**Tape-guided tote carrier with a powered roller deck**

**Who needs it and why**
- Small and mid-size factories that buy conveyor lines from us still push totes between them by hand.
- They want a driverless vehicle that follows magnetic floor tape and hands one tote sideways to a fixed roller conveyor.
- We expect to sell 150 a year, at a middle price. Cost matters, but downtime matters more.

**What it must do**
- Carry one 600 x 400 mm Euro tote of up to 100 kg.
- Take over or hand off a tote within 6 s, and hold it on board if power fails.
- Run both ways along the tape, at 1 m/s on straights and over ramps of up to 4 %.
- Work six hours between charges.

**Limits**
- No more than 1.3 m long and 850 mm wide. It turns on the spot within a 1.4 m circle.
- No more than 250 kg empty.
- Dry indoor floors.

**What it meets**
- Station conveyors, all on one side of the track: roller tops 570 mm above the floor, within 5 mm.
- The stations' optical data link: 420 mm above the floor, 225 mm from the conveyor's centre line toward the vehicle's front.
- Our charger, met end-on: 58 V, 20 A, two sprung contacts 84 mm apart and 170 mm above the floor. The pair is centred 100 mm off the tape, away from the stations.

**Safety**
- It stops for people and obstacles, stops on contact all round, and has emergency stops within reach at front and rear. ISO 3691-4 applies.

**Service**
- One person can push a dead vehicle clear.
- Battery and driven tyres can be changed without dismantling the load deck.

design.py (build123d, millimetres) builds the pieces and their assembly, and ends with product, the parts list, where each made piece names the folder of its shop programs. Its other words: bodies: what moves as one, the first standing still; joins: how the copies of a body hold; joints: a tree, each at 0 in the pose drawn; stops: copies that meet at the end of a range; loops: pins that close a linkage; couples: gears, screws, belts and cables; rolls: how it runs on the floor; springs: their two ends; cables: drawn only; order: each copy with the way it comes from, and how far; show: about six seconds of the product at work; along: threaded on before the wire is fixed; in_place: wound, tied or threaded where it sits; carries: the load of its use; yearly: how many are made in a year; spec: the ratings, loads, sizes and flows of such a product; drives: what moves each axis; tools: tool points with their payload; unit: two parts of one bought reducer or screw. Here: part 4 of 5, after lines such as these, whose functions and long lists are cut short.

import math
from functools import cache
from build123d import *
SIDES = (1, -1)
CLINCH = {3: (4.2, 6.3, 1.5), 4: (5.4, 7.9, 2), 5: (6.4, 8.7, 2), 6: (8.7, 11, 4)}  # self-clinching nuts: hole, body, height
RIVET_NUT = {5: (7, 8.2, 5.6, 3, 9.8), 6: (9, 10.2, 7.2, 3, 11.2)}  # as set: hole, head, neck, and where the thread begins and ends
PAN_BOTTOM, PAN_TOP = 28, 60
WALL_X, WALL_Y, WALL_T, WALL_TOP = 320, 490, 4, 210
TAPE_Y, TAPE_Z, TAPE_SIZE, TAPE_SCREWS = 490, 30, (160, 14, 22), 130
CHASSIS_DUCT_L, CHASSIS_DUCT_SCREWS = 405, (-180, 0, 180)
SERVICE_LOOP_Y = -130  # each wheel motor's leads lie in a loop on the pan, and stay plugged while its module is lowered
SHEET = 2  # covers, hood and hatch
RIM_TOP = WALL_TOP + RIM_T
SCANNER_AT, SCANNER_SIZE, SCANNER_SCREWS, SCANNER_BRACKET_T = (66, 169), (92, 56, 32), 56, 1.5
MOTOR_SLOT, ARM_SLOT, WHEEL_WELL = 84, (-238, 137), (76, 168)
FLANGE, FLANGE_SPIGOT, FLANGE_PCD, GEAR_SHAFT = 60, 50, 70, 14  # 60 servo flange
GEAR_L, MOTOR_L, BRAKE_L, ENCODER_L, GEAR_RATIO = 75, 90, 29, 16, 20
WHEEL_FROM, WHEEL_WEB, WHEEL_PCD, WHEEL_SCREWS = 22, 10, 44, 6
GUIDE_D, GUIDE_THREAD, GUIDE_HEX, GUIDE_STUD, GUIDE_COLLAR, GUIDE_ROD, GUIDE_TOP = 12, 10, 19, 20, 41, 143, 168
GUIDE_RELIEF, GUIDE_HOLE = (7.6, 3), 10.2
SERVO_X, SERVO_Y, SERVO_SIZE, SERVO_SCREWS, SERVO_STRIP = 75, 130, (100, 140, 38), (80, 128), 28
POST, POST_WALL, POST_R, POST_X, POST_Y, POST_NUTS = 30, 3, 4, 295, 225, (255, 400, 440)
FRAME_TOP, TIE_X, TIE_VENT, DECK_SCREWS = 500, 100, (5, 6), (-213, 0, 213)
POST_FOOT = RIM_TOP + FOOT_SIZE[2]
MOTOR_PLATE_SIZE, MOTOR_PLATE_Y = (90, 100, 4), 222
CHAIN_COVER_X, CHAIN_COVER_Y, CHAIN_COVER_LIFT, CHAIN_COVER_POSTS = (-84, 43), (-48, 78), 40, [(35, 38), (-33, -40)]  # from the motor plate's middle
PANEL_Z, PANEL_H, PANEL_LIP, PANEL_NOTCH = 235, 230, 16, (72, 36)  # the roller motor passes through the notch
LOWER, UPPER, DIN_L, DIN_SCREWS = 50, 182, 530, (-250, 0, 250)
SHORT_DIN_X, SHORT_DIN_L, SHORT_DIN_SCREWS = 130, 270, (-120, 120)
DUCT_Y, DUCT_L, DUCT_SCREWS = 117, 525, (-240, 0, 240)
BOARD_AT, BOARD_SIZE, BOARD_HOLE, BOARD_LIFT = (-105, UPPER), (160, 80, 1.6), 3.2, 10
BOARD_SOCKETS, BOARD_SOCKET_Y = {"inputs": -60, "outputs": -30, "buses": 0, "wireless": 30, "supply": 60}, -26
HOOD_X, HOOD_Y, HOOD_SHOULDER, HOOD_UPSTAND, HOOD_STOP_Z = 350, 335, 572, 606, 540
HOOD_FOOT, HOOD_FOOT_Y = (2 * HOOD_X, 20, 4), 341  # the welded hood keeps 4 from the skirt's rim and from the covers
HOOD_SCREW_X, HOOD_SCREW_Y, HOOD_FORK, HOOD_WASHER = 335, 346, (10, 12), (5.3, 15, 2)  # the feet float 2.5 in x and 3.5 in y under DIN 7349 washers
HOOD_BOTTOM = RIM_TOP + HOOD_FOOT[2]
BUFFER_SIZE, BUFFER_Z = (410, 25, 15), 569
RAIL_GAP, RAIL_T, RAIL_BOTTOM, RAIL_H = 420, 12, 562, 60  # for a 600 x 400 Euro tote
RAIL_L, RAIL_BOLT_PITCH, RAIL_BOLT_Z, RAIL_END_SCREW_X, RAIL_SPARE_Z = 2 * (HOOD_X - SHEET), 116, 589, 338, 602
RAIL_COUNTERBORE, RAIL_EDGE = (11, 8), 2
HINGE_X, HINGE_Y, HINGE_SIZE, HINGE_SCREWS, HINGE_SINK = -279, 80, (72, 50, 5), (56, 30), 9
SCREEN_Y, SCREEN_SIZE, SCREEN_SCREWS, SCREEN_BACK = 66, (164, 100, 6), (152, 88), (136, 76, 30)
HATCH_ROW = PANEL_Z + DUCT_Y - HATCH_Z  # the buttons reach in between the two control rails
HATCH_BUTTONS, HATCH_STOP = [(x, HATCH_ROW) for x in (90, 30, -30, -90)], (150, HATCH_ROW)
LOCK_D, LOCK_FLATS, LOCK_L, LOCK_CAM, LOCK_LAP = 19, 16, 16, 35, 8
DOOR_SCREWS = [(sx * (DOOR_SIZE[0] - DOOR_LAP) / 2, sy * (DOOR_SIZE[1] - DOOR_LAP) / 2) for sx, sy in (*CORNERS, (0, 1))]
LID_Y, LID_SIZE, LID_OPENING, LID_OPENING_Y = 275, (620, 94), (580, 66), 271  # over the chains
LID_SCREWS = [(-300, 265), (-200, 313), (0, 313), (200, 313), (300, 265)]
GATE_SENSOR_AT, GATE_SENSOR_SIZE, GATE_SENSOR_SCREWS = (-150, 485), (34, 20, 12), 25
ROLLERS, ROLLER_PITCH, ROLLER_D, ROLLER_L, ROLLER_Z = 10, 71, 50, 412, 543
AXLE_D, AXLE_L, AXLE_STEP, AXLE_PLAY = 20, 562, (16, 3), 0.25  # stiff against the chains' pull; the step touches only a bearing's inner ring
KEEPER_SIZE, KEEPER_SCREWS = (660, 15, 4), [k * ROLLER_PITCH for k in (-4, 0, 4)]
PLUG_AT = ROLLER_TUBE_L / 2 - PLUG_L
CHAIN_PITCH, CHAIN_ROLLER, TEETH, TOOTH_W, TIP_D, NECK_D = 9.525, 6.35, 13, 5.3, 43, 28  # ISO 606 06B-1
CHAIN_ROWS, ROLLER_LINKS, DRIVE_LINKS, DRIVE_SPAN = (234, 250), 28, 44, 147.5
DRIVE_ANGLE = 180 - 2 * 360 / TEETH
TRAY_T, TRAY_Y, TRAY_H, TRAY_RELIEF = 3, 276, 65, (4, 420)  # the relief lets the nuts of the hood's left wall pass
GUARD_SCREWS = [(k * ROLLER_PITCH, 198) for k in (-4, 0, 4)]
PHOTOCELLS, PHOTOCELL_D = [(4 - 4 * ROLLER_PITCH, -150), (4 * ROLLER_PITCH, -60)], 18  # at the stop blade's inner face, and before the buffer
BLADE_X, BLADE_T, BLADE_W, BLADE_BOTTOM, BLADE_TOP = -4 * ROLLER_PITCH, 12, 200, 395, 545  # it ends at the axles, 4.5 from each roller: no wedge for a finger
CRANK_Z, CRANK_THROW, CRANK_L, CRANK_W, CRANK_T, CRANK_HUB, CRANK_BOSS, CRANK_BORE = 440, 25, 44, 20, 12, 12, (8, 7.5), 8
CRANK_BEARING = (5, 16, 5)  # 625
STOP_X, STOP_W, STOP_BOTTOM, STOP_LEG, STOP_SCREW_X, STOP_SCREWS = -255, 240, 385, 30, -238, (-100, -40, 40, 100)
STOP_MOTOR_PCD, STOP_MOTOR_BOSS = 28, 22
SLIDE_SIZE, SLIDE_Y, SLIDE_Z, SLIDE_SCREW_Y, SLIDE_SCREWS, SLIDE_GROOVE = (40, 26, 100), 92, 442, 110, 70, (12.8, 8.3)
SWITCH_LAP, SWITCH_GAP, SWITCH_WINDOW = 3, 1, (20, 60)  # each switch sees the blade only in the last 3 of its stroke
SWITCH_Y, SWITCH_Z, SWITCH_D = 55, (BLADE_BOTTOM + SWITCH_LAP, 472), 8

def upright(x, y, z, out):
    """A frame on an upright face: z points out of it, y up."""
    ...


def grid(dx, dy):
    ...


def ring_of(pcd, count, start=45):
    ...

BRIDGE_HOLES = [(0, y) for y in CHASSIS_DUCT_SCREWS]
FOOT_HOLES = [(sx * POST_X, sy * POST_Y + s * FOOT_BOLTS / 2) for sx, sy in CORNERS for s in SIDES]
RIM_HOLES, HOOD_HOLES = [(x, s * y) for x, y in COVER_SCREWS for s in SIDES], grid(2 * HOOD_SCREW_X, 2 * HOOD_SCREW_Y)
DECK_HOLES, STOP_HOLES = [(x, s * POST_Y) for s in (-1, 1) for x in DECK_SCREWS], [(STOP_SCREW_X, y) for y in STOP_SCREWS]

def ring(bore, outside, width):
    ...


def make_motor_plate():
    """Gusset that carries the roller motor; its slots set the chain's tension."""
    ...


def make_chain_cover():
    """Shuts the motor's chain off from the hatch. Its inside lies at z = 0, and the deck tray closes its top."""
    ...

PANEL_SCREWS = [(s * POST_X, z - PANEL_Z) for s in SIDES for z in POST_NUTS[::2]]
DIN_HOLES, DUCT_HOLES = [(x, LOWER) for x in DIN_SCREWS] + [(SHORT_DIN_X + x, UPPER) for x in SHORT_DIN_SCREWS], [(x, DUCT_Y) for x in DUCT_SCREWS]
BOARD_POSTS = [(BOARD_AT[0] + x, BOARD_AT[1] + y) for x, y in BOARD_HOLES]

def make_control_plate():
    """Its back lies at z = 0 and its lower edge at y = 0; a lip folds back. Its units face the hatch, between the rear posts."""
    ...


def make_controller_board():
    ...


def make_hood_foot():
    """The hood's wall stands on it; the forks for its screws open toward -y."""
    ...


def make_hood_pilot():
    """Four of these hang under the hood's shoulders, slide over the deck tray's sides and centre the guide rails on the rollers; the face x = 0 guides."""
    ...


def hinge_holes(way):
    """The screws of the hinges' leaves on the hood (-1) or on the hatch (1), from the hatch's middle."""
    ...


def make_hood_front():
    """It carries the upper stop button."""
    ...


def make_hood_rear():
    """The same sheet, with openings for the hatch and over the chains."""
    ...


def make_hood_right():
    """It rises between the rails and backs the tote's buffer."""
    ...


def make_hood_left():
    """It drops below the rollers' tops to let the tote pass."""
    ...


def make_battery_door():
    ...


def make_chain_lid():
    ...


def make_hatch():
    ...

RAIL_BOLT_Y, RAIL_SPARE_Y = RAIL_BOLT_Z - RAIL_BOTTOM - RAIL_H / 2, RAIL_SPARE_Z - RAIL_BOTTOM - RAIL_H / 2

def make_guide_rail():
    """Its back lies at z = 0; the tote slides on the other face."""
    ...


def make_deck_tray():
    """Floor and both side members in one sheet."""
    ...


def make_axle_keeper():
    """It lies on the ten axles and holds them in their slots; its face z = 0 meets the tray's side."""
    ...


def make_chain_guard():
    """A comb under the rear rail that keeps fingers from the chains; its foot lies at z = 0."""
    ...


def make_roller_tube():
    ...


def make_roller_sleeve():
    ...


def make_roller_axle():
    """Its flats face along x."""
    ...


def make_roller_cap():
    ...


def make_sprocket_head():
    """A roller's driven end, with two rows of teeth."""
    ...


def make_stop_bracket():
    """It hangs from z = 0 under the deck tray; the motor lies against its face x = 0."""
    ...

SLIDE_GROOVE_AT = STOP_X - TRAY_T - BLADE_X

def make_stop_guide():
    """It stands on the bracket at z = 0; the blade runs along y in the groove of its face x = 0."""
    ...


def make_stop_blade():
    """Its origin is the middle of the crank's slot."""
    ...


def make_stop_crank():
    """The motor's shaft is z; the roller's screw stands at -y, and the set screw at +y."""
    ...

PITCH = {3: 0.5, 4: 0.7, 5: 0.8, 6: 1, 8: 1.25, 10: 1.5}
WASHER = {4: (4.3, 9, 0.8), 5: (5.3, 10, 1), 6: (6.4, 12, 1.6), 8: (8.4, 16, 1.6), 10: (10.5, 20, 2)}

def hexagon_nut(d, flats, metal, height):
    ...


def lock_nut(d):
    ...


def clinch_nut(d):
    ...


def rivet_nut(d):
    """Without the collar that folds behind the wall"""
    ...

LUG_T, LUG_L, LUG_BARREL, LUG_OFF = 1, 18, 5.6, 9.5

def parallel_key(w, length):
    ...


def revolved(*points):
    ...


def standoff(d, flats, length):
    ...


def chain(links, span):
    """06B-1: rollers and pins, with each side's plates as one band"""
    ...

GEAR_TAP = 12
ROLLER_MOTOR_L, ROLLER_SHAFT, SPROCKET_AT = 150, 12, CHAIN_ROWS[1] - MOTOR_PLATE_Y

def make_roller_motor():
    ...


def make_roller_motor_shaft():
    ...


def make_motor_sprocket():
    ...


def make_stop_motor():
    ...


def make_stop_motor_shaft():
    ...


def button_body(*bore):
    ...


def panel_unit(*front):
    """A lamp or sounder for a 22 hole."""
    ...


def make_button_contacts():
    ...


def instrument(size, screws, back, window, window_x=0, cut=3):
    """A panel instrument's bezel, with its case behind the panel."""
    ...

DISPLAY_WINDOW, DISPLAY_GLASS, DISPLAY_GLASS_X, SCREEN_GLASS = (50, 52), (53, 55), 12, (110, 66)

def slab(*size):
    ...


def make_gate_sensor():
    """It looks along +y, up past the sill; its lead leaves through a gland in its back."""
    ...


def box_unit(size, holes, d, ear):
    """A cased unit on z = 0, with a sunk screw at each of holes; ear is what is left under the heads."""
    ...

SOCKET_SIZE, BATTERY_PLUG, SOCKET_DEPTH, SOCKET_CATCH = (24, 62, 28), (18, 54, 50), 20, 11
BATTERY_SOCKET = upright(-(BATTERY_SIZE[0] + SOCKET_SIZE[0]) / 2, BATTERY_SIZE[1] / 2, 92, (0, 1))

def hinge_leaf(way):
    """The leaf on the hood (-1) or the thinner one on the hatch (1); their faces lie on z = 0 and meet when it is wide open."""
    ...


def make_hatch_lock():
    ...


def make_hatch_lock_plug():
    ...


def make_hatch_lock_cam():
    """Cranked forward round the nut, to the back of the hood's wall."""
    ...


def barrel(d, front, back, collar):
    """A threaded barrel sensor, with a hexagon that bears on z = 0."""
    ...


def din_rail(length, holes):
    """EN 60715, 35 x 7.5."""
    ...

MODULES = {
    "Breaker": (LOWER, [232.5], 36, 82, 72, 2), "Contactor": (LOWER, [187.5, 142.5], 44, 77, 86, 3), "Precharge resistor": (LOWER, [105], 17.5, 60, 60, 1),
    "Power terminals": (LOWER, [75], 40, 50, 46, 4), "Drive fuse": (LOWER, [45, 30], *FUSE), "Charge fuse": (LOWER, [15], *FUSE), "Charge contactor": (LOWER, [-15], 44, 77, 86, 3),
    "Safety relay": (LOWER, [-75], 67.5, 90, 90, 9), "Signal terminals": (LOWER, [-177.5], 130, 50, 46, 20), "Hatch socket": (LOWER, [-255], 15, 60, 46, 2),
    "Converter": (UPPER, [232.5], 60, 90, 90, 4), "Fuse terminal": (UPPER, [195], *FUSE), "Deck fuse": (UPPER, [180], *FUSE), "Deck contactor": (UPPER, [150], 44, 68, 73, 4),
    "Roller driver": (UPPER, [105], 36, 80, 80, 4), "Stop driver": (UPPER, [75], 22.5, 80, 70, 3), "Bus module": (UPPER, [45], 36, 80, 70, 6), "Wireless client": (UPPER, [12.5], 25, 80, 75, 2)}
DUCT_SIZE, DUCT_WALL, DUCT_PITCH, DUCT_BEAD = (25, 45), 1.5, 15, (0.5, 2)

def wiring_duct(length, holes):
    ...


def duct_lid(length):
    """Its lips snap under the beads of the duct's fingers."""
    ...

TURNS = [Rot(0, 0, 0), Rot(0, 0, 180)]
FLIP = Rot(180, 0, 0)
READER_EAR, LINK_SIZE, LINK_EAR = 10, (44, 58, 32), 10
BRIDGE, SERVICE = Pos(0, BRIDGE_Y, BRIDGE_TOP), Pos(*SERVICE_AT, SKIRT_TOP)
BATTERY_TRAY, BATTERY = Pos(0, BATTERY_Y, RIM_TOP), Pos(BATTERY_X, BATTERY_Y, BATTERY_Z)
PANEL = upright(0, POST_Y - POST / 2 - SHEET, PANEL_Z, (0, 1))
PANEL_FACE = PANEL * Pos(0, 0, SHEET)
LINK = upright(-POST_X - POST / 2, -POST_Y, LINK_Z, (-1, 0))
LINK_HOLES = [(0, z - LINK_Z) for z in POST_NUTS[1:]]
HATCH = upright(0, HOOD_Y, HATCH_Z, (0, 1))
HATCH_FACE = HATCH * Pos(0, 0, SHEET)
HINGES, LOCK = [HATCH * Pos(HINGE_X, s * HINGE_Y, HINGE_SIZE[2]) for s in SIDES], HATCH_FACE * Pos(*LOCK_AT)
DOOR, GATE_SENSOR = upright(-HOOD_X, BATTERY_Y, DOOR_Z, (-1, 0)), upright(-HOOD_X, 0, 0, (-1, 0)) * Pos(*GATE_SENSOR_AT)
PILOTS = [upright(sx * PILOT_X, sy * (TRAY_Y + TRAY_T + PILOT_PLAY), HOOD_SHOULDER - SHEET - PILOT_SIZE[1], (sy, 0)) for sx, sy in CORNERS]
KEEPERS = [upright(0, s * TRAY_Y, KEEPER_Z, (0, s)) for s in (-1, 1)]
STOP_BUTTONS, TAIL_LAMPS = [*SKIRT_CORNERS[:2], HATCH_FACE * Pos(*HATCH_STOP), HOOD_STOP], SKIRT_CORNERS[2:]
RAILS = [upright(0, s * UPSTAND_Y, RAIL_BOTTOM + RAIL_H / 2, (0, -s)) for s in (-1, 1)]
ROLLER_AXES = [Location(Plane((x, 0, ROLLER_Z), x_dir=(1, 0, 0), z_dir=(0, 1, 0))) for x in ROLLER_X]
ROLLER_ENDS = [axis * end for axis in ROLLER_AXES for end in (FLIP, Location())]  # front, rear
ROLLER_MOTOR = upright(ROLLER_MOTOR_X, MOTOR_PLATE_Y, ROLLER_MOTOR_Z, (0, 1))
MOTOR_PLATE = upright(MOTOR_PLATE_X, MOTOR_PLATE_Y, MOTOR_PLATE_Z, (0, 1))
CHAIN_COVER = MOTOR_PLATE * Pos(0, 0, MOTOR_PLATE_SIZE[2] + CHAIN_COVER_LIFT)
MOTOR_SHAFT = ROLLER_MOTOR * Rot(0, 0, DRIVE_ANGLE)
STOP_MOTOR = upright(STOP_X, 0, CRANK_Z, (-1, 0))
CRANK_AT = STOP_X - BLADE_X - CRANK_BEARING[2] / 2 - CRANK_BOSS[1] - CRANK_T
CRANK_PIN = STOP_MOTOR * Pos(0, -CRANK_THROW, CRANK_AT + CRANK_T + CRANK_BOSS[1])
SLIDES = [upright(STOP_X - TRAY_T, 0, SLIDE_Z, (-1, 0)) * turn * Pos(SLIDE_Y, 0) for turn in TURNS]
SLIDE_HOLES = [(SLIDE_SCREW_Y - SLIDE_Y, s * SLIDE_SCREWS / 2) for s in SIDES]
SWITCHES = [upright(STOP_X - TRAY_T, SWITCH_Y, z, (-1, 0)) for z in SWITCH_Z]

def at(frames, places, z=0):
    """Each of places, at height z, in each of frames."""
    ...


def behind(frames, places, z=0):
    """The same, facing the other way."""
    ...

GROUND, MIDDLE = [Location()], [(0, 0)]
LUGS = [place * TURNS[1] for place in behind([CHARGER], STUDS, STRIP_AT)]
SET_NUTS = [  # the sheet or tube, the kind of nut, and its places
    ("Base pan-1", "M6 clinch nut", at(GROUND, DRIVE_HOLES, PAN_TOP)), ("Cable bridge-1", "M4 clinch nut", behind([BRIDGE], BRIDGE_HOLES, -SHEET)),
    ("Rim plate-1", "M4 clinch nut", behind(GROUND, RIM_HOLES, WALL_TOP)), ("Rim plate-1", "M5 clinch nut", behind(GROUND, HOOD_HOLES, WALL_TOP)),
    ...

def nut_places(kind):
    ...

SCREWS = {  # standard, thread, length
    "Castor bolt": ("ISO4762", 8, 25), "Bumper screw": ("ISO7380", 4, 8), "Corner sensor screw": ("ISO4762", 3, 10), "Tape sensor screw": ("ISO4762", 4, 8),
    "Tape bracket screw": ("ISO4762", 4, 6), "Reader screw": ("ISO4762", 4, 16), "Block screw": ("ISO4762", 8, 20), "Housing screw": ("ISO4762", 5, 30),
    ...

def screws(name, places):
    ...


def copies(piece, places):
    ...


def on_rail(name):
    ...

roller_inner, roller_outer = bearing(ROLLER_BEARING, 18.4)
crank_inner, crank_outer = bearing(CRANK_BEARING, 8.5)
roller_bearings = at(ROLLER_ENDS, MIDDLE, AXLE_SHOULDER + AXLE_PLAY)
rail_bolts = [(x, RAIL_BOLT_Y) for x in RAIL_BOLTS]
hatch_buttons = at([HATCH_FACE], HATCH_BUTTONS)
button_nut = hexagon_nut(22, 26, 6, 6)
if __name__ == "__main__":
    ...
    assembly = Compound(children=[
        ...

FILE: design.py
        MOTOR_PLATE * make_motor_plate(),  # Motor plate-1
        *copies(ring(*WASHER[8]), at(GROUND, FOOT_HOLES, POST_FOOT) + behind(GROUND, FOOT_HOLES, WALL_TOP - WALL_T)),  # Frame washer
        *screws("Frame bolt", at(GROUND, FOOT_HOLES, POST_FOOT + WASHER[8][2])),  # Frame bolt
        *copies(lock_nut(8), behind(GROUND, FOOT_HOLES, WALL_TOP - WALL_T - WASHER[8][2])),  # Frame nut
        PANEL * make_control_plate(),  # Control plate-1
        *screws("Plate screw", behind([PANEL], PANEL_SCREWS)),  # Plate screw
        PANEL_FACE * Pos(0, LOWER) * din_rail(DIN_L, DIN_SCREWS),  # Control rail-1
        PANEL_FACE * Pos(SHORT_DIN_X, UPPER) * din_rail(SHORT_DIN_L, SHORT_DIN_SCREWS),  # Short control rail-1
        PANEL_FACE * Pos(0, DUCT_Y) * wiring_duct(DUCT_L, DUCT_SCREWS),  # Duct-1
        PANEL_FACE * Pos(0, DUCT_Y, DUCT_SIZE[1]) * duct_lid(DUCT_L),  # Duct lid-1
        *screws("Control rail screw", at([PANEL_FACE], DIN_HOLES, 1) + at([PANEL_FACE], DUCT_HOLES, DUCT_WALL) + at([BRIDGE], BRIDGE_HOLES, DUCT_WALL)),  # Control rail screw
        *on_rail("Breaker"),  # Breaker
        *on_rail("Contactor"),  # Contactor
        *on_rail("Precharge resistor"),  # Precharge resistor
        *on_rail("Power terminals"),  # Power terminals
        *on_rail("Drive fuse"),  # Drive fuse
        *on_rail("Charge fuse"),  # Charge fuse
        *on_rail("Charge contactor"),  # Charge contactor
        *on_rail("Safety relay"),  # Safety relay
        *on_rail("Signal terminals"),  # Signal terminals
        *on_rail("Hatch socket"),  # Hatch socket
        *on_rail("Converter"),  # Converter
        *on_rail("Fuse terminal"),  # Fuse terminal
        *on_rail("Deck fuse"),  # Deck fuse
        *on_rail("Deck contactor"),  # Deck contactor
        *on_rail("Roller driver"),  # Roller driver
        *on_rail("Stop driver"),  # Stop driver
        *on_rail("Bus module"),  # Bus module
        *on_rail("Wireless client"),  # Wireless client
        *copies(standoff(3, 5.5, BOARD_LIFT), at([PANEL_FACE], BOARD_POSTS)),  # Standoff
        PANEL_FACE * Pos(*BOARD_AT, BOARD_LIFT) * make_controller_board(),  # Controller board-1
        *screws("Board screw", at([PANEL_FACE], BOARD_POSTS, BOARD_LIFT + BOARD_SIZE[2])),  # Board screw
        LINK * box_unit(LINK_SIZE, LINK_HOLES, 5, LINK_EAR),  # Optical link-1
        *screws("Link screw", at([LINK], LINK_HOLES, LINK_EAR)),  # Link screw
        ROLLER_MOTOR * make_roller_motor(),  # Roller motor-1
        MOTOR_SHAFT * make_roller_motor_shaft(),  # Roller motor shaft-1
        MOTOR_SHAFT * Pos(ROLLER_SHAFT / 2 - 2.5, 0, 20) * Rot(0, 90, 0) * parallel_key(4, 20),  # Sprocket key-1
        MOTOR_SHAFT * Pos(0, 0, SPROCKET_AT) * make_motor_sprocket(),  # Motor sprocket-1
        *screws("Sprocket set screw", [MOTOR_SHAFT * upright(ROLLER_SHAFT / 2 + 9.5, 0, SPROCKET_AT - 12, (1, 0))]),  # Sprocket set screw
        *screws("Roller motor screw", at([ROLLER_MOTOR], ring_of(FLANGE_PCD, 4), MOTOR_PLATE_SIZE[2])),  # Roller motor screw
        *copies(standoff(4, 7, CHAIN_COVER_LIFT), at([MOTOR_PLATE], CHAIN_COVER_POSTS, MOTOR_PLATE_SIZE[2])),  # Chain cover post
        CHAIN_COVER * make_chain_cover(),  # Chain cover-1
        *screws("Chain cover screw", at([CHAIN_COVER], CHAIN_COVER_POSTS, SHEET)),  # Chain cover screw

        Pos(0, 0, FRAME_TOP) * make_deck_tray(),  # Deck tray-1
        *screws("Deck screw", at(GROUND, DECK_HOLES, FRAME_TOP + TRAY_T)),  # Deck screw
        Pos(0, 0, FRAME_TOP + TRAY_T) * make_chain_guard(),  # Chain guard-1
        *screws("Guard screw", at(GROUND, GUARD_SCREWS, FRAME_TOP + TRAY_T + SHEET)),  # Guard screw
        *copies(make_roller_tube(), ROLLER_AXES),  # Roller tube
        *copies(make_roller_sleeve(), ROLLER_AXES),  # Roller sleeve
        *copies(make_roller_axle(), ROLLER_AXES),  # Roller axle
        *copies(make_roller_cap(), at(ROLLER_ENDS[::2], MIDDLE, PLUG_AT)),  # Roller cap
        *copies(make_sprocket_head(), [axis * Pos(0, 0, PLUG_AT) * TURNS[k % 2] for k, axis in enumerate(ROLLER_AXES)]),  # Sprocket head
        *copies(roller_inner, roller_bearings),  # Roller bearing inner
        *copies(roller_outer, roller_bearings),  # Roller bearing outer
        *copies(make_axle_keeper(), KEEPERS),  # Axle keeper
        *screws("Keeper screw", at(KEEPERS, [(x, 0) for x in KEEPER_SCREWS], TRAY_T)),  # Keeper screw
        *copies(chain(ROLLER_LINKS, ROLLER_PITCH), [axis * Pos(0, 0, CHAIN_ROWS[k % 2]) * Rot(180 * (k % 2), 0, 0) for k, axis in enumerate(ROLLER_AXES[:-1])]),  # Roller chain
        ROLLER_AXES[-1] * Pos(0, 0, CHAIN_ROWS[1]) * Rot(0, 0, DRIVE_ANGLE) * chain(DRIVE_LINKS, DRIVE_SPAN),  # Drive chain-1
        *copies(barrel(PHOTOCELL_D, 10, 50, 24), at(GROUND, PHOTOCELLS, FRAME_TOP + TRAY_T)),  # Photocell
        *copies(hexagon_nut(PHOTOCELL_D, 24, 4, 4), behind(GROUND, PHOTOCELLS, FRAME_TOP)),  # Photocell nut
        Pos(STOP_X, 0, FRAME_TOP) * make_stop_bracket(),  # Stop bracket-1
        *screws("Stop bracket screw", at(GROUND, STOP_HOLES, FRAME_TOP + TRAY_T)),  # Stop bracket screw
        STOP_MOTOR * make_stop_motor(),  # Stop motor-1
        STOP_MOTOR * make_stop_motor_shaft(),  # Stop motor shaft-1
        *screws("Stop motor screw", at([STOP_MOTOR], ring_of(STOP_MOTOR_PCD, 4), TRAY_T)),  # Stop motor screw
        STOP_MOTOR * Pos(0, 0, CRANK_AT) * make_stop_crank(),  # Stop crank-1
        *screws("Crank set screw", [STOP_MOTOR * upright(0, 3 + 8, CRANK_AT + CRANK_T / 2, (0, 1))]),  # Crank set screw
        CRANK_PIN * crank_inner,  # Crank bearing inner-1
        CRANK_PIN * crank_outer,  # Crank bearing outer-1
        *screws("Crank pin screw", at([CRANK_PIN], MIDDLE, CRANK_BEARING[2])),  # Crank pin screw
        upright(BLADE_X, 0, CRANK_Z - CRANK_THROW, (-1, 0)) * make_stop_blade(),  # Stop blade-1
        *copies(make_stop_guide(), SLIDES),  # Stop guide
        *copies(ring(*WASHER[6]), at(SLIDES, SLIDE_HOLES, SLIDE_SIZE[0])),  # Stop guide washer
        *screws("Stop guide screw", at(SLIDES, SLIDE_HOLES, SLIDE_SIZE[0] + WASHER[6][2])),  # Stop guide screw
        *copies(barrel(SWITCH_D, SLIDE_GROOVE_AT - BLADE_T / 2 - SWITCH_GAP, 25, 13), SWITCHES),  # Stop switch
        *copies(hexagon_nut(SWITCH_D, 13, 4, 4), behind(SWITCHES, MIDDLE, -TRAY_T)),  # Stop switch nut

        Pos(0, 0, HOOD_BOTTOM) * make_hood_front(),  # Hood front-1
        TURNS[1] * Pos(0, 0, HOOD_BOTTOM) * make_hood_rear(),  # Hood rear-1
        upright(HOOD_X - SHEET, 0, HOOD_BOTTOM, (1, 0)) * make_hood_right(),  # Hood right-1
        upright(SHEET - HOOD_X, 0, HOOD_BOTTOM, (-1, 0)) * make_hood_left(),  # Hood left-1
        *copies(make_hood_foot(), at(TURNS, [(0, -HOOD_FOOT_Y)], RIM_TOP)),  # Hood foot
        *copies(make_hood_pilot(), PILOTS),  # Hood pilot
        *copies(ring(*HOOD_WASHER), at(GROUND, HOOD_HOLES, HOOD_BOTTOM)),  # Hood washer
        *screws("Hood screw", at(GROUND, HOOD_HOLES, HOOD_BOTTOM + HOOD_WASHER[2])),  # Hood screw
        upright(HOOD_X - SHEET, 0, BUFFER_Z + BUFFER_SIZE[1] / 2, (-1, 0)) * slab(*BUFFER_SIZE),  # Tote buffer-1
        GATE_SENSOR * make_gate_sensor(),  # Gate sensor-1
        *screws("Gate sensor screw", at([GATE_SENSOR], grid(GATE_SENSOR_SCREWS, 0)[:2], GATE_SENSOR_SIZE[2])),  # Gate sensor screw
        *copies(make_guide_rail(), RAILS),  # Guide rail
        *screws("Rail bolt", at(RAILS, rail_bolts, RAIL_T - RAIL_COUNTERBORE[1])),  # Rail bolt
        *copies(ring(*WASHER[6]), behind(RAILS, rail_bolts, -SHEET)),  # Rail washer
        *copies(lock_nut(6), behind(RAILS, rail_bolts, -SHEET - WASHER[6][2])),  # Rail nut
        *screws("Rail end screw", behind(RAILS, [(s * RAIL_END_SCREW_X, RAIL_BOLT_Y) for s in SIDES], -SHEET)),  # Rail end screw
        HATCH * make_hatch(),  # Hatch-1
        *copies(hinge_leaf(-1), HINGES),  # Hinge fixed leaf
        *copies(hinge_leaf(1), HINGES),  # Hinge moving leaf
        *screws("Hinge screw", at([HATCH], hinge_holes(1) + hinge_holes(-1), HINGE_SIZE[2])),  # Hinge screw
        LOCK * make_hatch_lock(),  # Hatch lock-1
        LOCK * make_hatch_lock_plug(),  # Hatch lock plug-1
        LOCK * make_hatch_lock_cam(),  # Hatch lock cam-1
        LOCK * Pos(0, 0, -SHEET) * FLIP * hexagon_nut(LOCK_D, 22, 3, 3),  # Hatch lock nut-1
        DOOR * make_battery_door(),  # Battery door-1
        Pos(0, LID_Y, HOOD_SHOULDER) * make_chain_lid(),  # Chain lid-1
        *screws("Hatch screw", at([DOOR], DOOR_SCREWS, SHEET) + at(GROUND, LID_SCREWS, HOOD_SHOULDER + SHEET)),  # Hatch screw
        HATCH_FACE * Pos(0, SCREEN_Y) * instrument(SCREEN_SIZE, SCREEN_SCREWS, SCREEN_BACK, SCREEN_GLASS),  # Touch screen-1
        HATCH_FACE * Pos(0, SCREEN_Y, SCREEN_SIZE[2] - 1) * slab(*SCREEN_GLASS, 0.8),  # Touch screen glass-1
        *screws("Screen screw", at([HATCH_FACE * Pos(0, SCREEN_Y)], grid(*SCREEN_SCREWS), SCREEN_SIZE[2])),  # Screen screw
        *copies(button_body((10.5, 11), (10.5, 9), (11.5, 9), (11.5, 4)), hatch_buttons[:3]),  # Push button body
        *copies(revolved((0, 4), (11.5, 4), (11.5, 9), (10.5, 9), (10.5, 11), (0, 10.5)), hatch_buttons[:3]),  # Push button cap
        *copies(button_nut, [place * Pos(0, 0, -SHEET) * FLIP for place in hatch_buttons[:3]]),  # Push button nut
        *copies(make_button_contacts(), hatch_buttons[:3]),  # Push button contacts
        hatch_buttons[3] * panel_unit((12, 12), (3, 12), (3, 8), (0, 8)),  # Sounder-1
        hatch_buttons[3] * Pos(0, 0, -SHEET) * FLIP * button_nut,  # Sounder nut-1

        *copies(clinch_nut(3), nut_places("M3 clinch nut")),  # M3 clinch nut
        *copies(clinch_nut(4), nut_places("M4 clinch nut")),  # M4 clinch nut
        *copies(clinch_nut(5), nut_places("M5 clinch nut")),  # M5 clinch nut
        *copies(clinch_nut(6), nut_places("M6 clinch nut")),  # M6 clinch nut
        *copies(rivet_nut(5), nut_places("M5 rivet nut")),  # M5 rivet nut
        *copies(rivet_nut(6), nut_places("M6 rivet nut")),  # M6 rivet nut
    ])


# ---- The product

X, Y, Z = Vector(1, 0, 0), Vector(0, 1, 0), Vector(0, 0, 1)
HANDS = ("right", "left")
CASTOR_NAMES = ("front right", "front left", "rear right", "rear left")


def made(folder, material, finish, **more):
    return {"folder": folder, "material": material, "finish": finish, **more}


def bought(name, material, finish, grams, *threads, **more):
    return {"bought": name, "material": material, "finish": finish, "grams": grams, **({"threads": list(threads)} if threads else {}), **more}


def thread(male, d, start, end, pitch=None):
    return {"male": male, "d": d, "pitch": pitch or PITCH[d], "from": list(start), "to": list(end)}


def tapped(d, places, z0, z1):
    return [thread(False, d, (x, y, z0), (x, y, z1)) for x, y in places]


def fine(male, d, pitch, z0, z1):
    return thread(male, d, (0, 0, z0), (0, 0, z1), pitch)


def run(name, count, lot=0):
    """Names of count copies in a row; lot says which such row."""
    return [f"{name}-{lot * count + k + 1}" for k in range(count)]


def put(names, way=None, travel=0):
    names = [names] if isinstance(names, str) else list(names)
    return {"put": names, "from": list(way), "travel": travel} if way else {"put": names}


def group(name, steps, way, travel):
    return [{"group": name, "steps": steps}, put("@" + name, way, travel)]


def out_of(place):
    return Plane(place).z_dir


def nut_rows():
    """Each row of set nuts: its sheet or tube, its copies, and the way they come from."""
    for k, (host, kind, places) in enumerate(SET_NUTS):
        first = sum(len(earlier) for _, each, earlier in SET_NUTS[:k] if each == kind)
        yield host, run(kind, first + len(places))[first:], out_of(places[0])


def nuts_of(host):
    return [name for each, names, _ in nut_rows() if each == host for name in names]


def with_nuts(*hosts):
    return [put(names, way, 15) for host, names, way in nut_rows() if host in hosts]


def nutted(host, way, travel):
    """A sheet that gets its nuts on the press, before it is put in place."""
    return group(f"{host} with nuts", [put(host), *with_nuts(host)], way, travel)


def spot(place, x=0, y=0, z=0):
    return (place * Pos(x, y, z)).position


def lead(d, colour, *corners, starts_on="frame", ends_on="frame"):
    """A cable along corners, each rounded to 3.5 diameters; from its last bend on it lies on the body ends_on."""
    path = [Vector(c) for c in corners]
    ways = [(b - a).normalized() for a, b in zip(path, path[1:])]
    through = [[starts_on, path[0], ways[0]]]
    for p, u, v in zip(path[1:], ways, ways[1:]):
        back = 3.5 * d * math.tan(math.radians(u.get_angle(v)) / 2)
        through += [[starts_on, p - u * back, u], [starts_on, p + v * back, v]]
    through.append([ends_on, path[-1], ways[-1]])
    through[-2][0] = through[-3][0] = ends_on
    return {"d": d, "finish": colour + " plastic", "through": through}


def link(d, colour, depth, y, *ends):
    """A lead on the control plate, along the height y; each end is a unit's terminal (name, x), or a socket of the board."""
    def branch(end):
        if end in BOARD_SOCKETS:
            x, socket_y = BOARD_AT[0] + BOARD_SOCKETS[end], BOARD_AT[1] + BOARD_SOCKET_Y
            return [(x, y, depth), (x, socket_y, depth), (x, socket_y, BOARD_LIFT + BOARD_SIZE[2])]
        (rail, _, _, high, *_), x = MODULES[end[0]], end[1]
        return [(x, y, depth), (x, rail + math.copysign(high / 2, y - rail), depth)]
    return lead(d, colour, *[spot(PANEL_FACE, *p) for p in branch(ends[0])[::-1] + branch(ends[1])])


def in_duct(d, colour, depth, lane, *ends):
    return link(d, colour, depth, DUCT_Y + lane, *ends)


def under(name, x, depth, z):
    """The last two corners of a cable that rises at x, from height z, into a unit's lower terminals."""
    end = spot(PANEL_FACE, -x, LOWER - MODULES[name][3] / 2, depth)
    return Vector(end.X, end.Y, z), end


def over(name, x, depth, z):
    """The last four corners of a cable that rises at x, from height z, past a unit's front and drops into its upper terminals."""
    rail, _, _, high, deep, _ = MODULES[name]
    top, front = rail + high / 2, deep + 6
    return [spot(PANEL_FACE, -x, *p) for p in ((z - PANEL_Z, front), (top + 17, front), (top + 17, depth), (top, depth))]


def nose_signal(d, lane, z, *corners):
    """A lead from the nose: at height z through the chassis duct, then across to the signal terminals."""
    foot, end = under(TERMINALS, 320 - 1.2 * z, 25 - 8 * lane, z)
    return lead(d, "grey", *corners, (7 * lane, foot.Y, z), foot, end)


def tail_signal(d, x, *corners):
    """A lead from the tail, which comes forward at x to the signal terminals."""
    return lead(d, "grey", *corners, *under(TERMINALS, x, 39, Vector(corners[-1]).Z))


def deck_signal(d, x, *corners):
    """A lead from the deck or the battery: along the back of the control plate to x, down, and under its lip to the signal terminals."""
    last, y = Vector(corners[-1]), POST_Y - 40
    return lead(d, "grey", *corners, (last.X, y, last.Z), (x, y, last.Z), (x, y, 205), *under(TERMINALS, x, 9, 205))


def servo_plug(s, outer, y, z):
    """The last two corners of a cable that comes down from height z into a servo driver's inner or outer plug strip."""
    x = s * (SERVO_X + (SERVO_STRIP if outer else -SERVO_STRIP))
    return Vector(x, SERVO_Y + y, z), Vector(x, SERVO_Y + y, PAN_TOP + SERVO_SIZE[2])


def service_loop(d, colour, s, outer, z, wide, end, body):
    """A wheel motor's lead: from its driver forward over the motor at height z, down in a loop to the pan, and back to the socket at end."""
    x, over, low = end.X + s * wide, -MOTOR_SLOT / 2 - 10, PAN_TOP + d / 2
    return lead(d, colour, *servo_plug(s, outer, -42, z)[::-1], (x, over, z), (x, SERVICE_LOOP_Y, low), (end.X, SERVICE_LOOP_Y, low), (end.X, over, z), (end.X, end.Y, z), end, ends_on=body)


def battery_pin(up):
    return spot(BATTERY * BATTERY_SOCKET, 0, up, BATTERY_PLUG[2] - SOCKET_DEPTH)


def hatch_pin(x, off, depth=47):
    return spot(HATCH_FACE, x + off, HATCH_ROW, -depth)


def drive_steps(k):
    n, s = k + 1, SIDES[k]
    out, (inner_bearing, outer_bearing) = X * s, zip(run("Hub bearing inner", 2, k), run("Hub bearing outer", 2, k))
    # The hub is pressed in while the inboard seat is empty: a tube anvil, 26 x 32, reaches through it to the outboard bearing's inner ring.
    # The inboard bearing follows under a sleeve that bears on both its rings, with the flanges of hub and housing on a stepped nest, so no force passes the balls.
    hub = [put(f"Bearing housing-{n}"), put(f"Housing circlip-{n}", out, 30), put(outer_bearing, out, 30), put(f"Hub seal-{n}", out, 15),
           put(f"Wheel hub-{n}", out, 50), put(inner_bearing, -out, 30), put(f"Hub circlip-{n}", -out, 15)]
    gearmotor = [put([f"Gearbox {part}-{n}" for part in ("case", "output", "input")]), put(f"Hub key-{n}", Y * s, 40),
                 put([f"Motor {part}-{n}" for part in ("stator", "rotor", "brake", "encoder")], -out, 40), put(run("Motor screw", 4, k), -out, 140)]
    ends = list(zip(run("Pivot bush", 2, k), run("Pivot block", 2, k), run("Pivot circlip", 2, k), (X, -X)))
    lift = [put(f"Lift shaft-{n}"), put(f"Lift cam-{n}", -out, 15), put(f"Pivot block-{4 + n}", out, 30), put(f"Pivot circlip-{4 + n}", out, 10)]
    plate = [put(f"Drive plate-{n}"), put(run("Dowel", 5, k), Z, 15), put(run("Guide pin", 2, k), Z, 40), put(run("Guide pin nut", 2, k), -Z, 40),
             *group(f"{HANDS[k]} lift", lift, Z, 20), put(run("Block screw", 2, 4 + k), -Z, 50)]
    return group(f"{HANDS[k]} drive", [
        put(f"Swing arm-{n}"), put(f"Pivot tube-{n}", X, 50), put(f"Spring shelf-{n}", Z, 30), *[put(bush, way, 20) for bush, _, _, way in ends],
        *group(f"{HANDS[k]} hub", hub, out, 15), *group(f"{HANDS[k]} gearmotor", gearmotor, -out, 45), put(run("Housing screw", 4, k), out, 80),
        put([f"Wheel core-{n}", f"Wheel tread-{n}"], out, 60), put(run("Wheel screw", WHEEL_SCREWS, k), out, 30), put(f"Pivot pin-{n}", out, 130),
        *[put(block, way, 30) for _, block, _, way in ends], *[put(clip, way, 10) for _, _, clip, way in ends],
        *group(f"{HANDS[k]} plate", plate, -Z, 120), put(run("Block screw", 4, k), -Z, 50),
        put(run("Spring", 2, k), Z, 110), *[step for m in (2 * n - 1, 2 * n) for step in group(f"spring cap {m}", [put(f"Spring cap-{m}"), put(f"Bump ring-{m}", -Z, 15)], Z, 90)],
        put(run("Preload nut", 2, k), Z, 30)], -Z, 220)


def roller_steps(k):
    n = k + 1
    front, rear = zip(run("Roller bearing inner", 2, k), run("Roller bearing outer", 2, k))
    return group(f"roller {n}", [
        put(f"Roller tube-{n}"), put(f"Roller sleeve-{n}", Y, ROLLER_L + 5),
        *group(f"cap {n}", [put(f"Roller cap-{n}"), put(front, Y, 20)], -Y, 30), put(f"Roller axle-{n}", Y, AXLE_L),
        *group(f"head {n}", [put(f"Sprocket head-{n}"), put(rear, -Y, 20)], Y, 100)], Z, 90)


def button_steps(name, n, out, cap):
    return [put([f"{name} body-{n}", f"{name} {cap}-{n}"], out, 20), put(f"{name} nut-{n}", -out, 15), put(f"{name} contacts-{n}", -out, 15)]


def stop_button_steps(k):
    return [put(f"Stop button ring-{k + 1}", out_of(STOP_BUTTONS[k]), 10), *button_steps("Stop button", k + 1, out_of(STOP_BUTTONS[k]), "head")]


def hinge(name, on, place, axis, **more):
    return {"name": name, "type": "hinge", "on": on, "moves": name, "at": list(place), "axis": list(axis), **more}


STEEL, SHEET_STEEL, BLACK, GLOSS, ORANGE = "mild steel S235", "steel DC01", "#141416 paint", "#0c0c0e paint", "#ee6220 paint"
CASTOR = "heavy swivel castor 100 high, polyurethane on cast iron wheel 75 x 40 with ball bearings, plate 100 x 85, 250 kg"
GEARBOX = "planetary gearbox 60 square, 20:1, 40 N m rated, 70 N m peak, keyed 14 shaft"
SERVO_MOTOR = "brushless servo motor 60 square, 48 V 400 W, 1.27 N m, 3000 rpm, with 24 V spring brake and 2500-line encoder"
WHEEL = "AGV drive wheel 150 x 50, polyurethane on steel, 350 kg"
ROLLER_GEAR_MOTOR = "brushless gear motor 60 square, 24 V 60 W, 30:1, 100 rpm, 4.5 N m, Hall sensors, with 24 V spring brake 0.2 N m and hand release lever"
STOP_GEAR_MOTOR = "24 V planetary gear motor, 36 across, 100:1, 60 rpm, 3 N m"
STOP_BUTTON = "emergency stop for a 22 hole, mushroom 30, twist to release, 2 NC"
PUSH_BUTTON = "lit panel push button for a 22 hole, 24 V, 1 NO"
METER, TOUCH, OBSTACLE = "battery display 24 V, backlit, RS-485", "touch screen 5 inch, 24 V 4 W", "infrared obstacle sensor 24 V, 3 m, near and far field, 15 field sets chosen by inputs"
CORNER, PHOTOCELL, SWITCH = "photoelectric proximity sensor 24 V, 42 x 30", "diffuse photoelectric sensor M18, 24 V", "inductive switch M8, 24 V, 2 mm on all metals"
ANTENNA, SOUNDER, LAMP = "WLAN puck antenna 46 x 15, M12 stud", "panel sounder 22 mm, 24 V", "LED signal lamp for a 22 hole, 24 V 0.5 W"
SERVICE_SOCKET = "keyed round charging socket for a 22 hole, three finger-safe female contacts, 30 A, 60 V DC, with a screw cap"
HINGE, CAM_LOCK = "surface hinge 72 x 50, zinc die-cast, for a door that lies 2 proud", "cam lock 19 x 16, cranked cam 35, keyed alike"
PANEL_NUT, TERMINALS, CONTACTOR = "panel nut M22 x 1.5", "Signal terminals", "DC contactor 48 V 50 A, 24 V coil, mirror contact"
DUCTS = (("Duct", DUCT_L), ("Chassis duct", CHASSIS_DUCT_L))
RAIL_UNITS = {rail: [copy for name, (on, places, *_) in MODULES.items() if on == y for copy in run(name, len(places))] for rail, y in (("Control rail-1", LOWER), ("Short control rail-1", UPPER))}
HATCH_UNITS = sorted(x for x, _ in (*HATCH_BUTTONS, HATCH_STOP))

STRIP_MINUS, STRIP_PLUS = [spot(lug, 0, LUG_OFF, LUG_L) for lug in LUGS]

product = {
    "name": "Tape-guided tote AGV with roller deck",
    "yearly": 150,
    "pieces": {
        "Base pan": made("base_pan", STEEL, BLACK),
        "Cross tube": made("cross_tube", STEEL, BLACK),
        "Side wall": made("side_wall", STEEL, BLACK),
        "Castor deck": made("castor_deck", STEEL, BLACK),
        "Lifting eye": made("lifting_eye", STEEL, BLACK),
        "Wheel guard": made("wheel_guard", SHEET_STEEL, BLACK),
        "Cable bridge": made("cable_bridge", SHEET_STEEL, BLACK),
        "Centre mark": made("centre_mark", "brass C260", "brass"),
        "End bumper rail": made("end_bumper_rail", "aluminium 6063-T6", "black anodised aluminium"),
        "Side bumper rail": made("side_bumper_rail", "aluminium 6063-T6", "black anodised aluminium"),
        "Tape sensor bracket": made("tape_sensor_bracket", "aluminium 5052-H32", "aluminium"),
        "Drive plate": made("drive_plate", STEEL, "zinc steel"),
        "Swing arm": made("swing_arm", STEEL, "zinc steel"),
        "Pivot tube": made("pivot_tube", STEEL, "zinc steel"),
        "Spring shelf": made("spring_shelf", STEEL, "zinc steel"),
        "Pivot pin": made("pivot_pin", "steel C45", "blackened steel"),
        "Pivot block": made("pivot_block", STEEL, "blackened steel"),
        "Lift shaft": made("lift_shaft", STEEL, "zinc steel"),
        "Lift cam": made("lift_cam", STEEL, "zinc steel"),
        "Bearing housing": made("bearing_housing", "steel C45", "blackened steel"),
        "Wheel hub": made("wheel_hub", "steel C45", "blackened steel"),
        "Guide pin": made("guide_pin", "steel C45", "blackened steel", threads=[thread(True, GUIDE_THREAD, (0, 0, z0), (0, 0, z1)) for z0, z1 in ((-GUIDE_RELIEF[1], -GUIDE_STUD), (GUIDE_ROD + GUIDE_RELIEF[1], GUIDE_TOP))]),
        "Spring": made("spring", "spring steel", "blackened steel"),
        "Spring cap": made("spring_cap", "free-cutting steel 11SMnPb30", "zinc steel"),
        "Bump ring": made("bump_ring", "rubber NR", "black rubber"),
        "Battery tray": made("battery_tray", "galvanised steel DX51D", "zinc steel"),
        "Battery runner": made("battery_runner", "HDPE", "white plastic"),
        "Rim plate": made("rim_plate", STEEL, ORANGE),
        "Skirt half": made("skirt_half", STEEL, ORANGE),
        "Grip pocket": made("grip_pocket", SHEET_STEEL, ORANGE),
        "Nose cover": made("nose_cover", SHEET_STEEL, BLACK),
        "Tail cover": made("tail_cover", SHEET_STEEL, BLACK),
        "Scanner bracket": made("scanner_bracket", "stainless steel 304", "stainless steel"),
        "Rear scanner bracket": made("rear_scanner_bracket", SHEET_STEEL, BLACK),
        "Charge block": made("charge_block", "acetal (POM)", "black plastic"),
        "Charge strip": made("charge_strip", "copper", "copper"),
        "Foot plate": made("foot_plate", STEEL, "grey paint"),
        "Post": made("post", STEEL, "grey paint"),
        "Top rail": made("top_rail", STEEL, "grey paint"),
        "Tie rail": made("tie_rail", STEEL, "grey paint"),
        "Motor plate": made("motor_plate", STEEL, "grey paint"),
        "Chain cover": made("chain_cover", SHEET_STEEL, "grey paint"),
        "Control plate": made("control_plate", "galvanised steel DX51D", "zinc steel"),
        "Controller board": made("controller_board", "FR4", "green"),
        "Deck tray": made("deck_tray", STEEL, BLACK),
        "Chain guard": made("chain_guard", SHEET_STEEL, BLACK),
        "Roller tube": made("roller_tube", "structural steel S355", "zinc steel"),
        "Roller sleeve": made("roller_sleeve", "PVC", "#1a1b1e plastic"),
        "Roller axle": made("roller_axle", "steel C45", "blackened steel"),
        "Axle keeper": made("axle_keeper", STEEL, "zinc steel"),
        "Roller cap": made("roller_cap", "free-cutting steel 11SMnPb30", "blackened steel"),
        "Sprocket head": made("sprocket_head", "steel C45", "blackened steel"),
        "Stop bracket": made("stop_bracket", STEEL, "zinc steel"),
        "Stop crank": made("stop_crank", "aluminium 6061-T6", "aluminium"),
        "Stop blade": made("stop_blade", "aluminium 5052-H32", "black anodised aluminium"),
        "Stop guide": made("stop_guide", "acetal (POM)", "white plastic"),
        "Hood front": made("hood_front", SHEET_STEEL, GLOSS),
        "Hood rear": made("hood_rear", SHEET_STEEL, GLOSS),
        "Hood right": made("hood_right", SHEET_STEEL, GLOSS),
        "Hood left": made("hood_left", SHEET_STEEL, GLOSS),
        "Hood foot": made("hood_foot", STEEL, GLOSS),
        "Hood pilot": made("hood_pilot", STEEL, GLOSS),
        "Battery door": made("battery_door", SHEET_STEEL, GLOSS),
        "Chain lid": made("chain_lid", SHEET_STEEL, GLOSS),
        "Hatch": made("hatch", SHEET_STEEL, GLOSS),
        "Guide rail": made("guide_rail", "HDPE", "white plastic"),

        **{name: {"bought": f"{standard} M{d}x{length}", "finish": "zinc steel"} for name, (standard, d, length) in SCREWS.items()},
        "Scanner bracket screw": {"bought": "ISO7380 M4x6", "finish": "blackened steel"},
        "Hood screw": {"bought": "ISO7380 M5x12", "finish": "blackened steel"},
        "Hood washer": bought("heavy washer DIN7349 M5, 15 x 2, 200 HV, blackened steel", "steel", "blackened steel", 2.4),
        **{name: {"bought": f"ISO10511 M{d}"} for name, d in (("Castor nut", 8), ("Guide pin nut", 10), ("Preload nut", 10), ("Charge strip nut", 5), ("Charge stud nut", 5),
                                                              ("Charge block nut", 4), ("Frame nut", 8), ("Rail nut", 6))},
        **{name: {"bought": f"ISO7089 M{d}"} for name, d in (("Frame washer", 8), ("Rail washer", 6), ("Stop guide washer", 6), ("Charge strip washer", 5), ("Charge block washer", 4))},
        "Dowel": {"bought": "ISO2338 6x12"},
        **{f"M{d} clinch nut": {"bought": f"CLINCH M{d}"} for d in CLINCH},
        **{f"M{d} rivet nut": bought(f"blind rivet nut M{d}, small countersunk head, sheet 0.5-3, steel", "zinc steel", "zinc steel", grams, fine(False, d, PITCH[d], -RIVET_NUT[d][3], -RIVET_NUT[d][4]))
           for d, grams in ((5, 1.6), (6, 3.3))},
        **{f"{name} bearing {part}": {"bought": f"BEARING {size}"} for name, size in (("Hub", 6005), ("Roller", 6201), ("Crank", 625)) for part in ("inner", "outer")},
        "Pivot bush": bought("flanged sintered bush 16 x 22 x 16, flange 28 x 3", "sintered bronze", "bronze", 23.6),
        "Pivot circlip": bought("shaft circlip DIN 471 16 x 1, groove 15.2 x 1.1", "spring steel", "blackened steel", 0.8),
        "Hub circlip": bought("shaft circlip DIN 471 25 x 1.2, groove 23.9 x 1.3", "spring steel", "blackened steel", 1.8),
        "Housing circlip": bought("bore circlip DIN 472, 47 x 1.75", "spring steel", "blackened steel", 6.5),
        "Hub seal": bought("rotary shaft seal 30 x 47 x 7, type AS, nbr", "rubber", "black rubber", 16),
        "Hub key": bought("parallel key DIN6885 A 5 x 5 x 25, steel C45", "steel C45", "steel", 4.7),
        "Sprocket key": bought("parallel key DIN6885 A 4 x 4 x 20, steel C45", "steel C45", "steel", 2.4),
        "Grommet": bought("rubber grommet for a 20 mm hole, 20 x 15, 4 mm panel", "rubber", "black rubber", 2.4),
        "Lead bush": bought("push-in rubber cable bush for a 7 mm hole, bore 5", "rubber", "black rubber", 0.2),
        "Charge lug": bought("crimp ring terminal M5, bent 90 degrees, 4-6 mm2", "copper", "tin", 1.6),
        "Tote buffer": bought("self-adhesive sponge rubber strip 25 x 15, EPDM, 410 long", "foam", "black rubber", 75),
        "Hinge fixed leaf": bought(HINGE, "zinc", "black paint", 68),
        "Hinge moving leaf": bought(HINGE, "zinc", "black paint", 40),
        "Hatch lock": bought(CAM_LOCK, "zinc", "chrome", 17, fine(True, LOCK_D, 1, 0, -LOCK_L)),
        "Hatch lock plug": bought(CAM_LOCK, "zinc", "chrome", 15),
        "Hatch lock cam": bought(CAM_LOCK, "zinc steel", "zinc steel", 14),
        "Hatch lock nut": bought("thin steel nut M19 x 1", "zinc steel", "zinc steel", 3.2, fine(False, LOCK_D, 1, 0, 3)),
        "Chain cover post": bought("hexagon standoff M4 x 40, male 8", "brass", "brass", 14, fine(True, 4, 0.7, 0, -8), fine(False, 4, 0.7, CHAIN_COVER_LIFT, CHAIN_COVER_LIFT - 9)),
        "Standoff": bought("hexagon standoff M3 x 10, male 6", "brass", "brass", 2, fine(True, 3, 0.5, 0, -6), fine(False, 3, 0.5, BOARD_LIFT, BOARD_LIFT - 7)),
        "Roller chain": bought("roller chain 06B-1, simplex, 28 pitches", "steel", "blackened steel", 109),
        "Drive chain": bought("roller chain 06B-1, simplex, 44 pitches", "steel", "blackened steel", 172),
        "Motor sprocket": bought("sprocket 06B-1, 13 teeth, bore 12, keyway 4", "steel C45", "steel", 115, thread(False, 5, (NECK_D / 2, 0, -12), (7.8, 0, -12))),
        "Castor plate": bought(CASTOR, "zinc steel", "zinc steel", 370),
        "Castor fork": bought(CASTOR, "zinc steel", "zinc steel", 430),
        "Castor wheel": bought(CASTOR, "rubber", "grey plastic", 500),
        "Wheel core": bought(WHEEL, "steel", "grey paint", 1850),
        "Wheel tread": bought(WHEEL, "rubber", "#3a3a3c rubber", 310),
        "Gearbox case": bought(GEARBOX, "steel", "steel", 820, *tapped(5, ring_of(FLANGE_PCD, 4), 0, -GEAR_TAP), *tapped(5, ring_of(FLANGE_PCD, 4), -GEAR_L, GEAR_TAP - GEAR_L)),
        "Gearbox output": bought(GEARBOX, "steel", "steel", 290),
        "Gearbox input": bought(GEARBOX, "steel", "steel", 90),
        "Motor stator": bought(SERVO_MOTOR, "aluminium", "black paint", 1000),
        "Motor rotor": bought(SERVO_MOTOR, "steel", "steel", 400),
        "Motor brake": bought(SERVO_MOTOR, "steel", "zinc steel", 400),
        "Motor encoder": bought(SERVO_MOTOR, "ABS", "red plastic", 80),
        "Roller motor": bought(ROLLER_GEAR_MOTOR, "aluminium", "aluminium", 1700, *tapped(5, ring_of(FLANGE_PCD, 4), 0, -10)),
        "Roller motor shaft": bought(ROLLER_GEAR_MOTOR, "steel", "steel", 40),
        "Stop motor": bought(STOP_GEAR_MOTOR, "steel", "zinc steel", 440, *tapped(3, ring_of(STOP_MOTOR_PCD, 4), 0, -7)),
        "Stop motor shaft": bought(STOP_GEAR_MOTOR, "steel", "steel", 10),
        "Battery": bought("lithium iron phosphate battery 48 V 40 Ah, steel rack case, with a protection board that wakes on charge voltage, 60 A fuse, thermistor, RS-485 and an input for a power button", "steel", "#27549c paint", 23000),
        "Battery plug": bought("keyed battery plug, two 75 A poles and six data pins", "PA6", "grey plastic", 90),
        "Servo driver": bought("servo driver 48 V, 15 A, 35 A peak, CAN, with safe torque off and a brake output on a supply of its own", "aluminium", "#2a2d33 paint", 480),
        "Breaker": bought("DC circuit breaker, 2 poles, 40 A, 60 V", "PA6", "white plastic", 240),
        "Contactor": bought(CONTACTOR, "PA6", "#3b3e44 plastic", 490),
        "Charge contactor": bought(CONTACTOR, "PA6", "#3b3e44 plastic", 490),
        "Deck contactor": bought("DC contactor 24 V 20 A, 24 V coil, mirror contact", "PA6", "#3b3e44 plastic", 240),
        "Precharge resistor": bought("precharge resistor 47 ohm 50 W, in a rail housing", "aluminium", "aluminium", 90),
        "Power terminals": bought("terminal blocks 10 mm2, 57 A, four, bridged in pairs", "PA6", "#c9502a plastic", 90),
        **{name: bought(f"lever fuse terminal with a {amps} A fuse, 80 V DC", "PA6", "black plastic", 45) for name, amps in (("Fuse terminal", 15), ("Drive fuse", 20), ("Charge fuse", 25), ("Deck fuse", 10))},
        "Converter": bought("DC converter 48 V to 24 V, 15 A", "aluminium", "aluminium", 800),
        "Safety relay": bought("configurable safety relay 24 V: four 8k2 edge inputs, a two-channel stop loop, two scanner inputs, four pairs of force-guided 6 A contacts", "PA6", "yellow plastic", 480),
        "Roller driver": bought("brushless motor driver 24 V 8 A, current limit set to 5 A, with a brake output, RS-485", "ABS", "#2a2d33 plastic", 220),
        "Stop driver": bought("DC motor driver 24 V 5 A, H bridge with braking, current limit set to 3.2 A, inputs for two end switches, RS-485", "ABS", "#2a2d33 plastic", 110),
        "Bus module": bought("RS-485 module 24 V, 16 inputs and 16 outputs", "ABS", "#2f6b4a plastic", 150),
        "Wireless client": bought("WLAN serial client 24 V 3 W", "aluminium", "#3d6e8f paint", 200),
        TERMINALS: bought("push-in terminal blocks 1.5 mm2, four levels, twenty, with four 3 A branch fuses", "PA6", "grey plastic", 300),
        "Hatch socket": bought("plug-in terminal block, 20 poles, with a keyed plug", "PA6", "green plastic", 50),
        **{name: bought(f"top-hat rail EN 60715 35 x 7.5, {length} long", "zinc steel", "zinc steel", round(0.36 * length)) for name, length in (("Control rail", DIN_L), ("Short control rail", SHORT_DIN_L))},
        **{name: bought(f"slotted wiring duct 25 x 45, {length} long", "PVC", "grey plastic", round(0.17 * length)) for name, length in DUCTS},
        **{f"{name} lid": bought(f"lid for a 25 wiring duct, {length} long", "PVC", "grey plastic", round(0.053 * length)) for name, length in DUCTS},
        "End safety edge": bought("safety edge 26 x 17, 8k2, 570 long", "rubber", "black rubber", 230),
        "Side safety edge": bought("safety edge 26 x 17, 8k2, 944 long", "rubber", "black rubber", 380),
        "Corner sensor": bought(CORNER, "ABS", "#3a3c42 plastic", 25),
        "Corner sensor lens": bought(CORNER, "acrylic", "#9a9aa2 plastic", 1),
        "Tape sensor": bought("magnetic guide sensor 24 V, 160 wide, CAN", "aluminium", "black paint", 130, *tapped(4, grid(TAPE_SCREWS, 0)[:2], 0, 9)),
        "RFID reader": bought("RFID tag reader 24 V, 125 kHz, RS-485", "ABS", "#27549c plastic", 180),
        "Optical link": bought("optical data link 24 V, 8 bits", "PC", "#30343a plastic", 110),
        "Display": bought(METER, "ABS", "#383c44 plastic", 190),
        "Display glass": bought(METER, "glass", "#c8c43c plastic", 7),
        "Display key": bought(METER, "ABS", "#d8d8dc plastic", 1),
        "Scanner": bought(OBSTACLE, "PC", "#17181b plastic", 230, *tapped(4, grid(SCANNER_SCREWS, 0)[:2], 0, 9)),
        "Scanner lamp": bought(OBSTACLE, "PC", "#4f9a8c plastic", 1),
        "Touch screen": bought(TOUCH, "ABS", "#383c44 plastic", 320),
        "Touch screen glass": bought(TOUCH, "glass", "#6f8fa8 plastic", 20),
        "Photocell": bought(PHOTOCELL, "brass", "black plastic", 50, fine(True, PHOTOCELL_D, 1, 0, -40)),
        "Photocell nut": bought("thin brass nut M18 x 1", "brass", "nickel", 7, fine(False, PHOTOCELL_D, 1, 0, 4)),
        "Gate sensor": bought("diffuse photoelectric sensor 24 V, 34 x 20 x 12, background suppression at 150, with a plug", "ABS", "black plastic", 12),
        "Stop switch": bought(SWITCH, "brass", "nickel", 16, fine(True, SWITCH_D, 1, 0, -20)),
        "Stop switch nut": bought("thin brass nut M8 x 1", "brass", "nickel", 3, fine(False, SWITCH_D, 1, 0, 4)),
        "Antenna": bought(ANTENNA, "ABS", "black plastic", 40, fine(True, 12, 1, 0, -14)),
        "Antenna nut": bought("thin brass nut M12 x 1", "brass", "nickel", 4, fine(False, 12, 1, 0, 4)),
        "Service socket": bought(SERVICE_SOCKET, "PA6", "black plastic", 20, fine(True, 22, 1.5, -0.5, -13), fine(True, 24, 1, 3, 13)),
        "Service socket cap": bought(SERVICE_SOCKET, "PA6", "black plastic", 4, fine(False, 24, 1, 4, 13)),
        "Service socket nut": bought(PANEL_NUT, "PA6", "grey plastic", 3, fine(False, 22, 1.5, 0, 6)),
        "Stop button ring": bought("emergency stop legend ring 46 x 22", "PVC", "#c9a52a plastic", 2),
        "Stop button body": bought(STOP_BUTTON, "PA6", "black plastic", 14, fine(True, 22, 1.5, -0.5, -13)),
        "Stop button head": bought(STOP_BUTTON, "PA6", "#c8282d plastic", 9),
        "Stop button nut": bought(PANEL_NUT, "PA6", "grey plastic", 3, fine(False, 22, 1.5, 0, 6)),
        "Stop button contacts": bought(STOP_BUTTON, "PA6", "grey plastic", 28),
        "Push button body": bought(PUSH_BUTTON, "PA6", "black plastic", 12, fine(True, 22, 1.5, -0.5, -13)),
        "Push button cap": bought(PUSH_BUTTON, "PC", "green plastic", 2.5),
        "Push button nut": bought(PANEL_NUT, "PA6", "grey plastic", 3, fine(False, 22, 1.5, 0, 6)),
        "Push button contacts": bought(PUSH_BUTTON, "PA6", "grey plastic", 30),
        "Tail lamp": bought(LAMP, "PC", "green plastic", 18, fine(True, 22, 1.5, -0.5, -13)),
        "Tail lamp nut": bought(PANEL_NUT, "PA6", "grey plastic", 3, fine(False, 22, 1.5, 0, 6)),
        "Sounder": bought(SOUNDER, "PA6", "black plastic", 25, fine(True, 22, 1.5, -0.5, -13)),
        "Sounder nut": bought(PANEL_NUT, "PA6", "grey plastic", 3, fine(False, 22, 1.5, 0, 6)),
    },
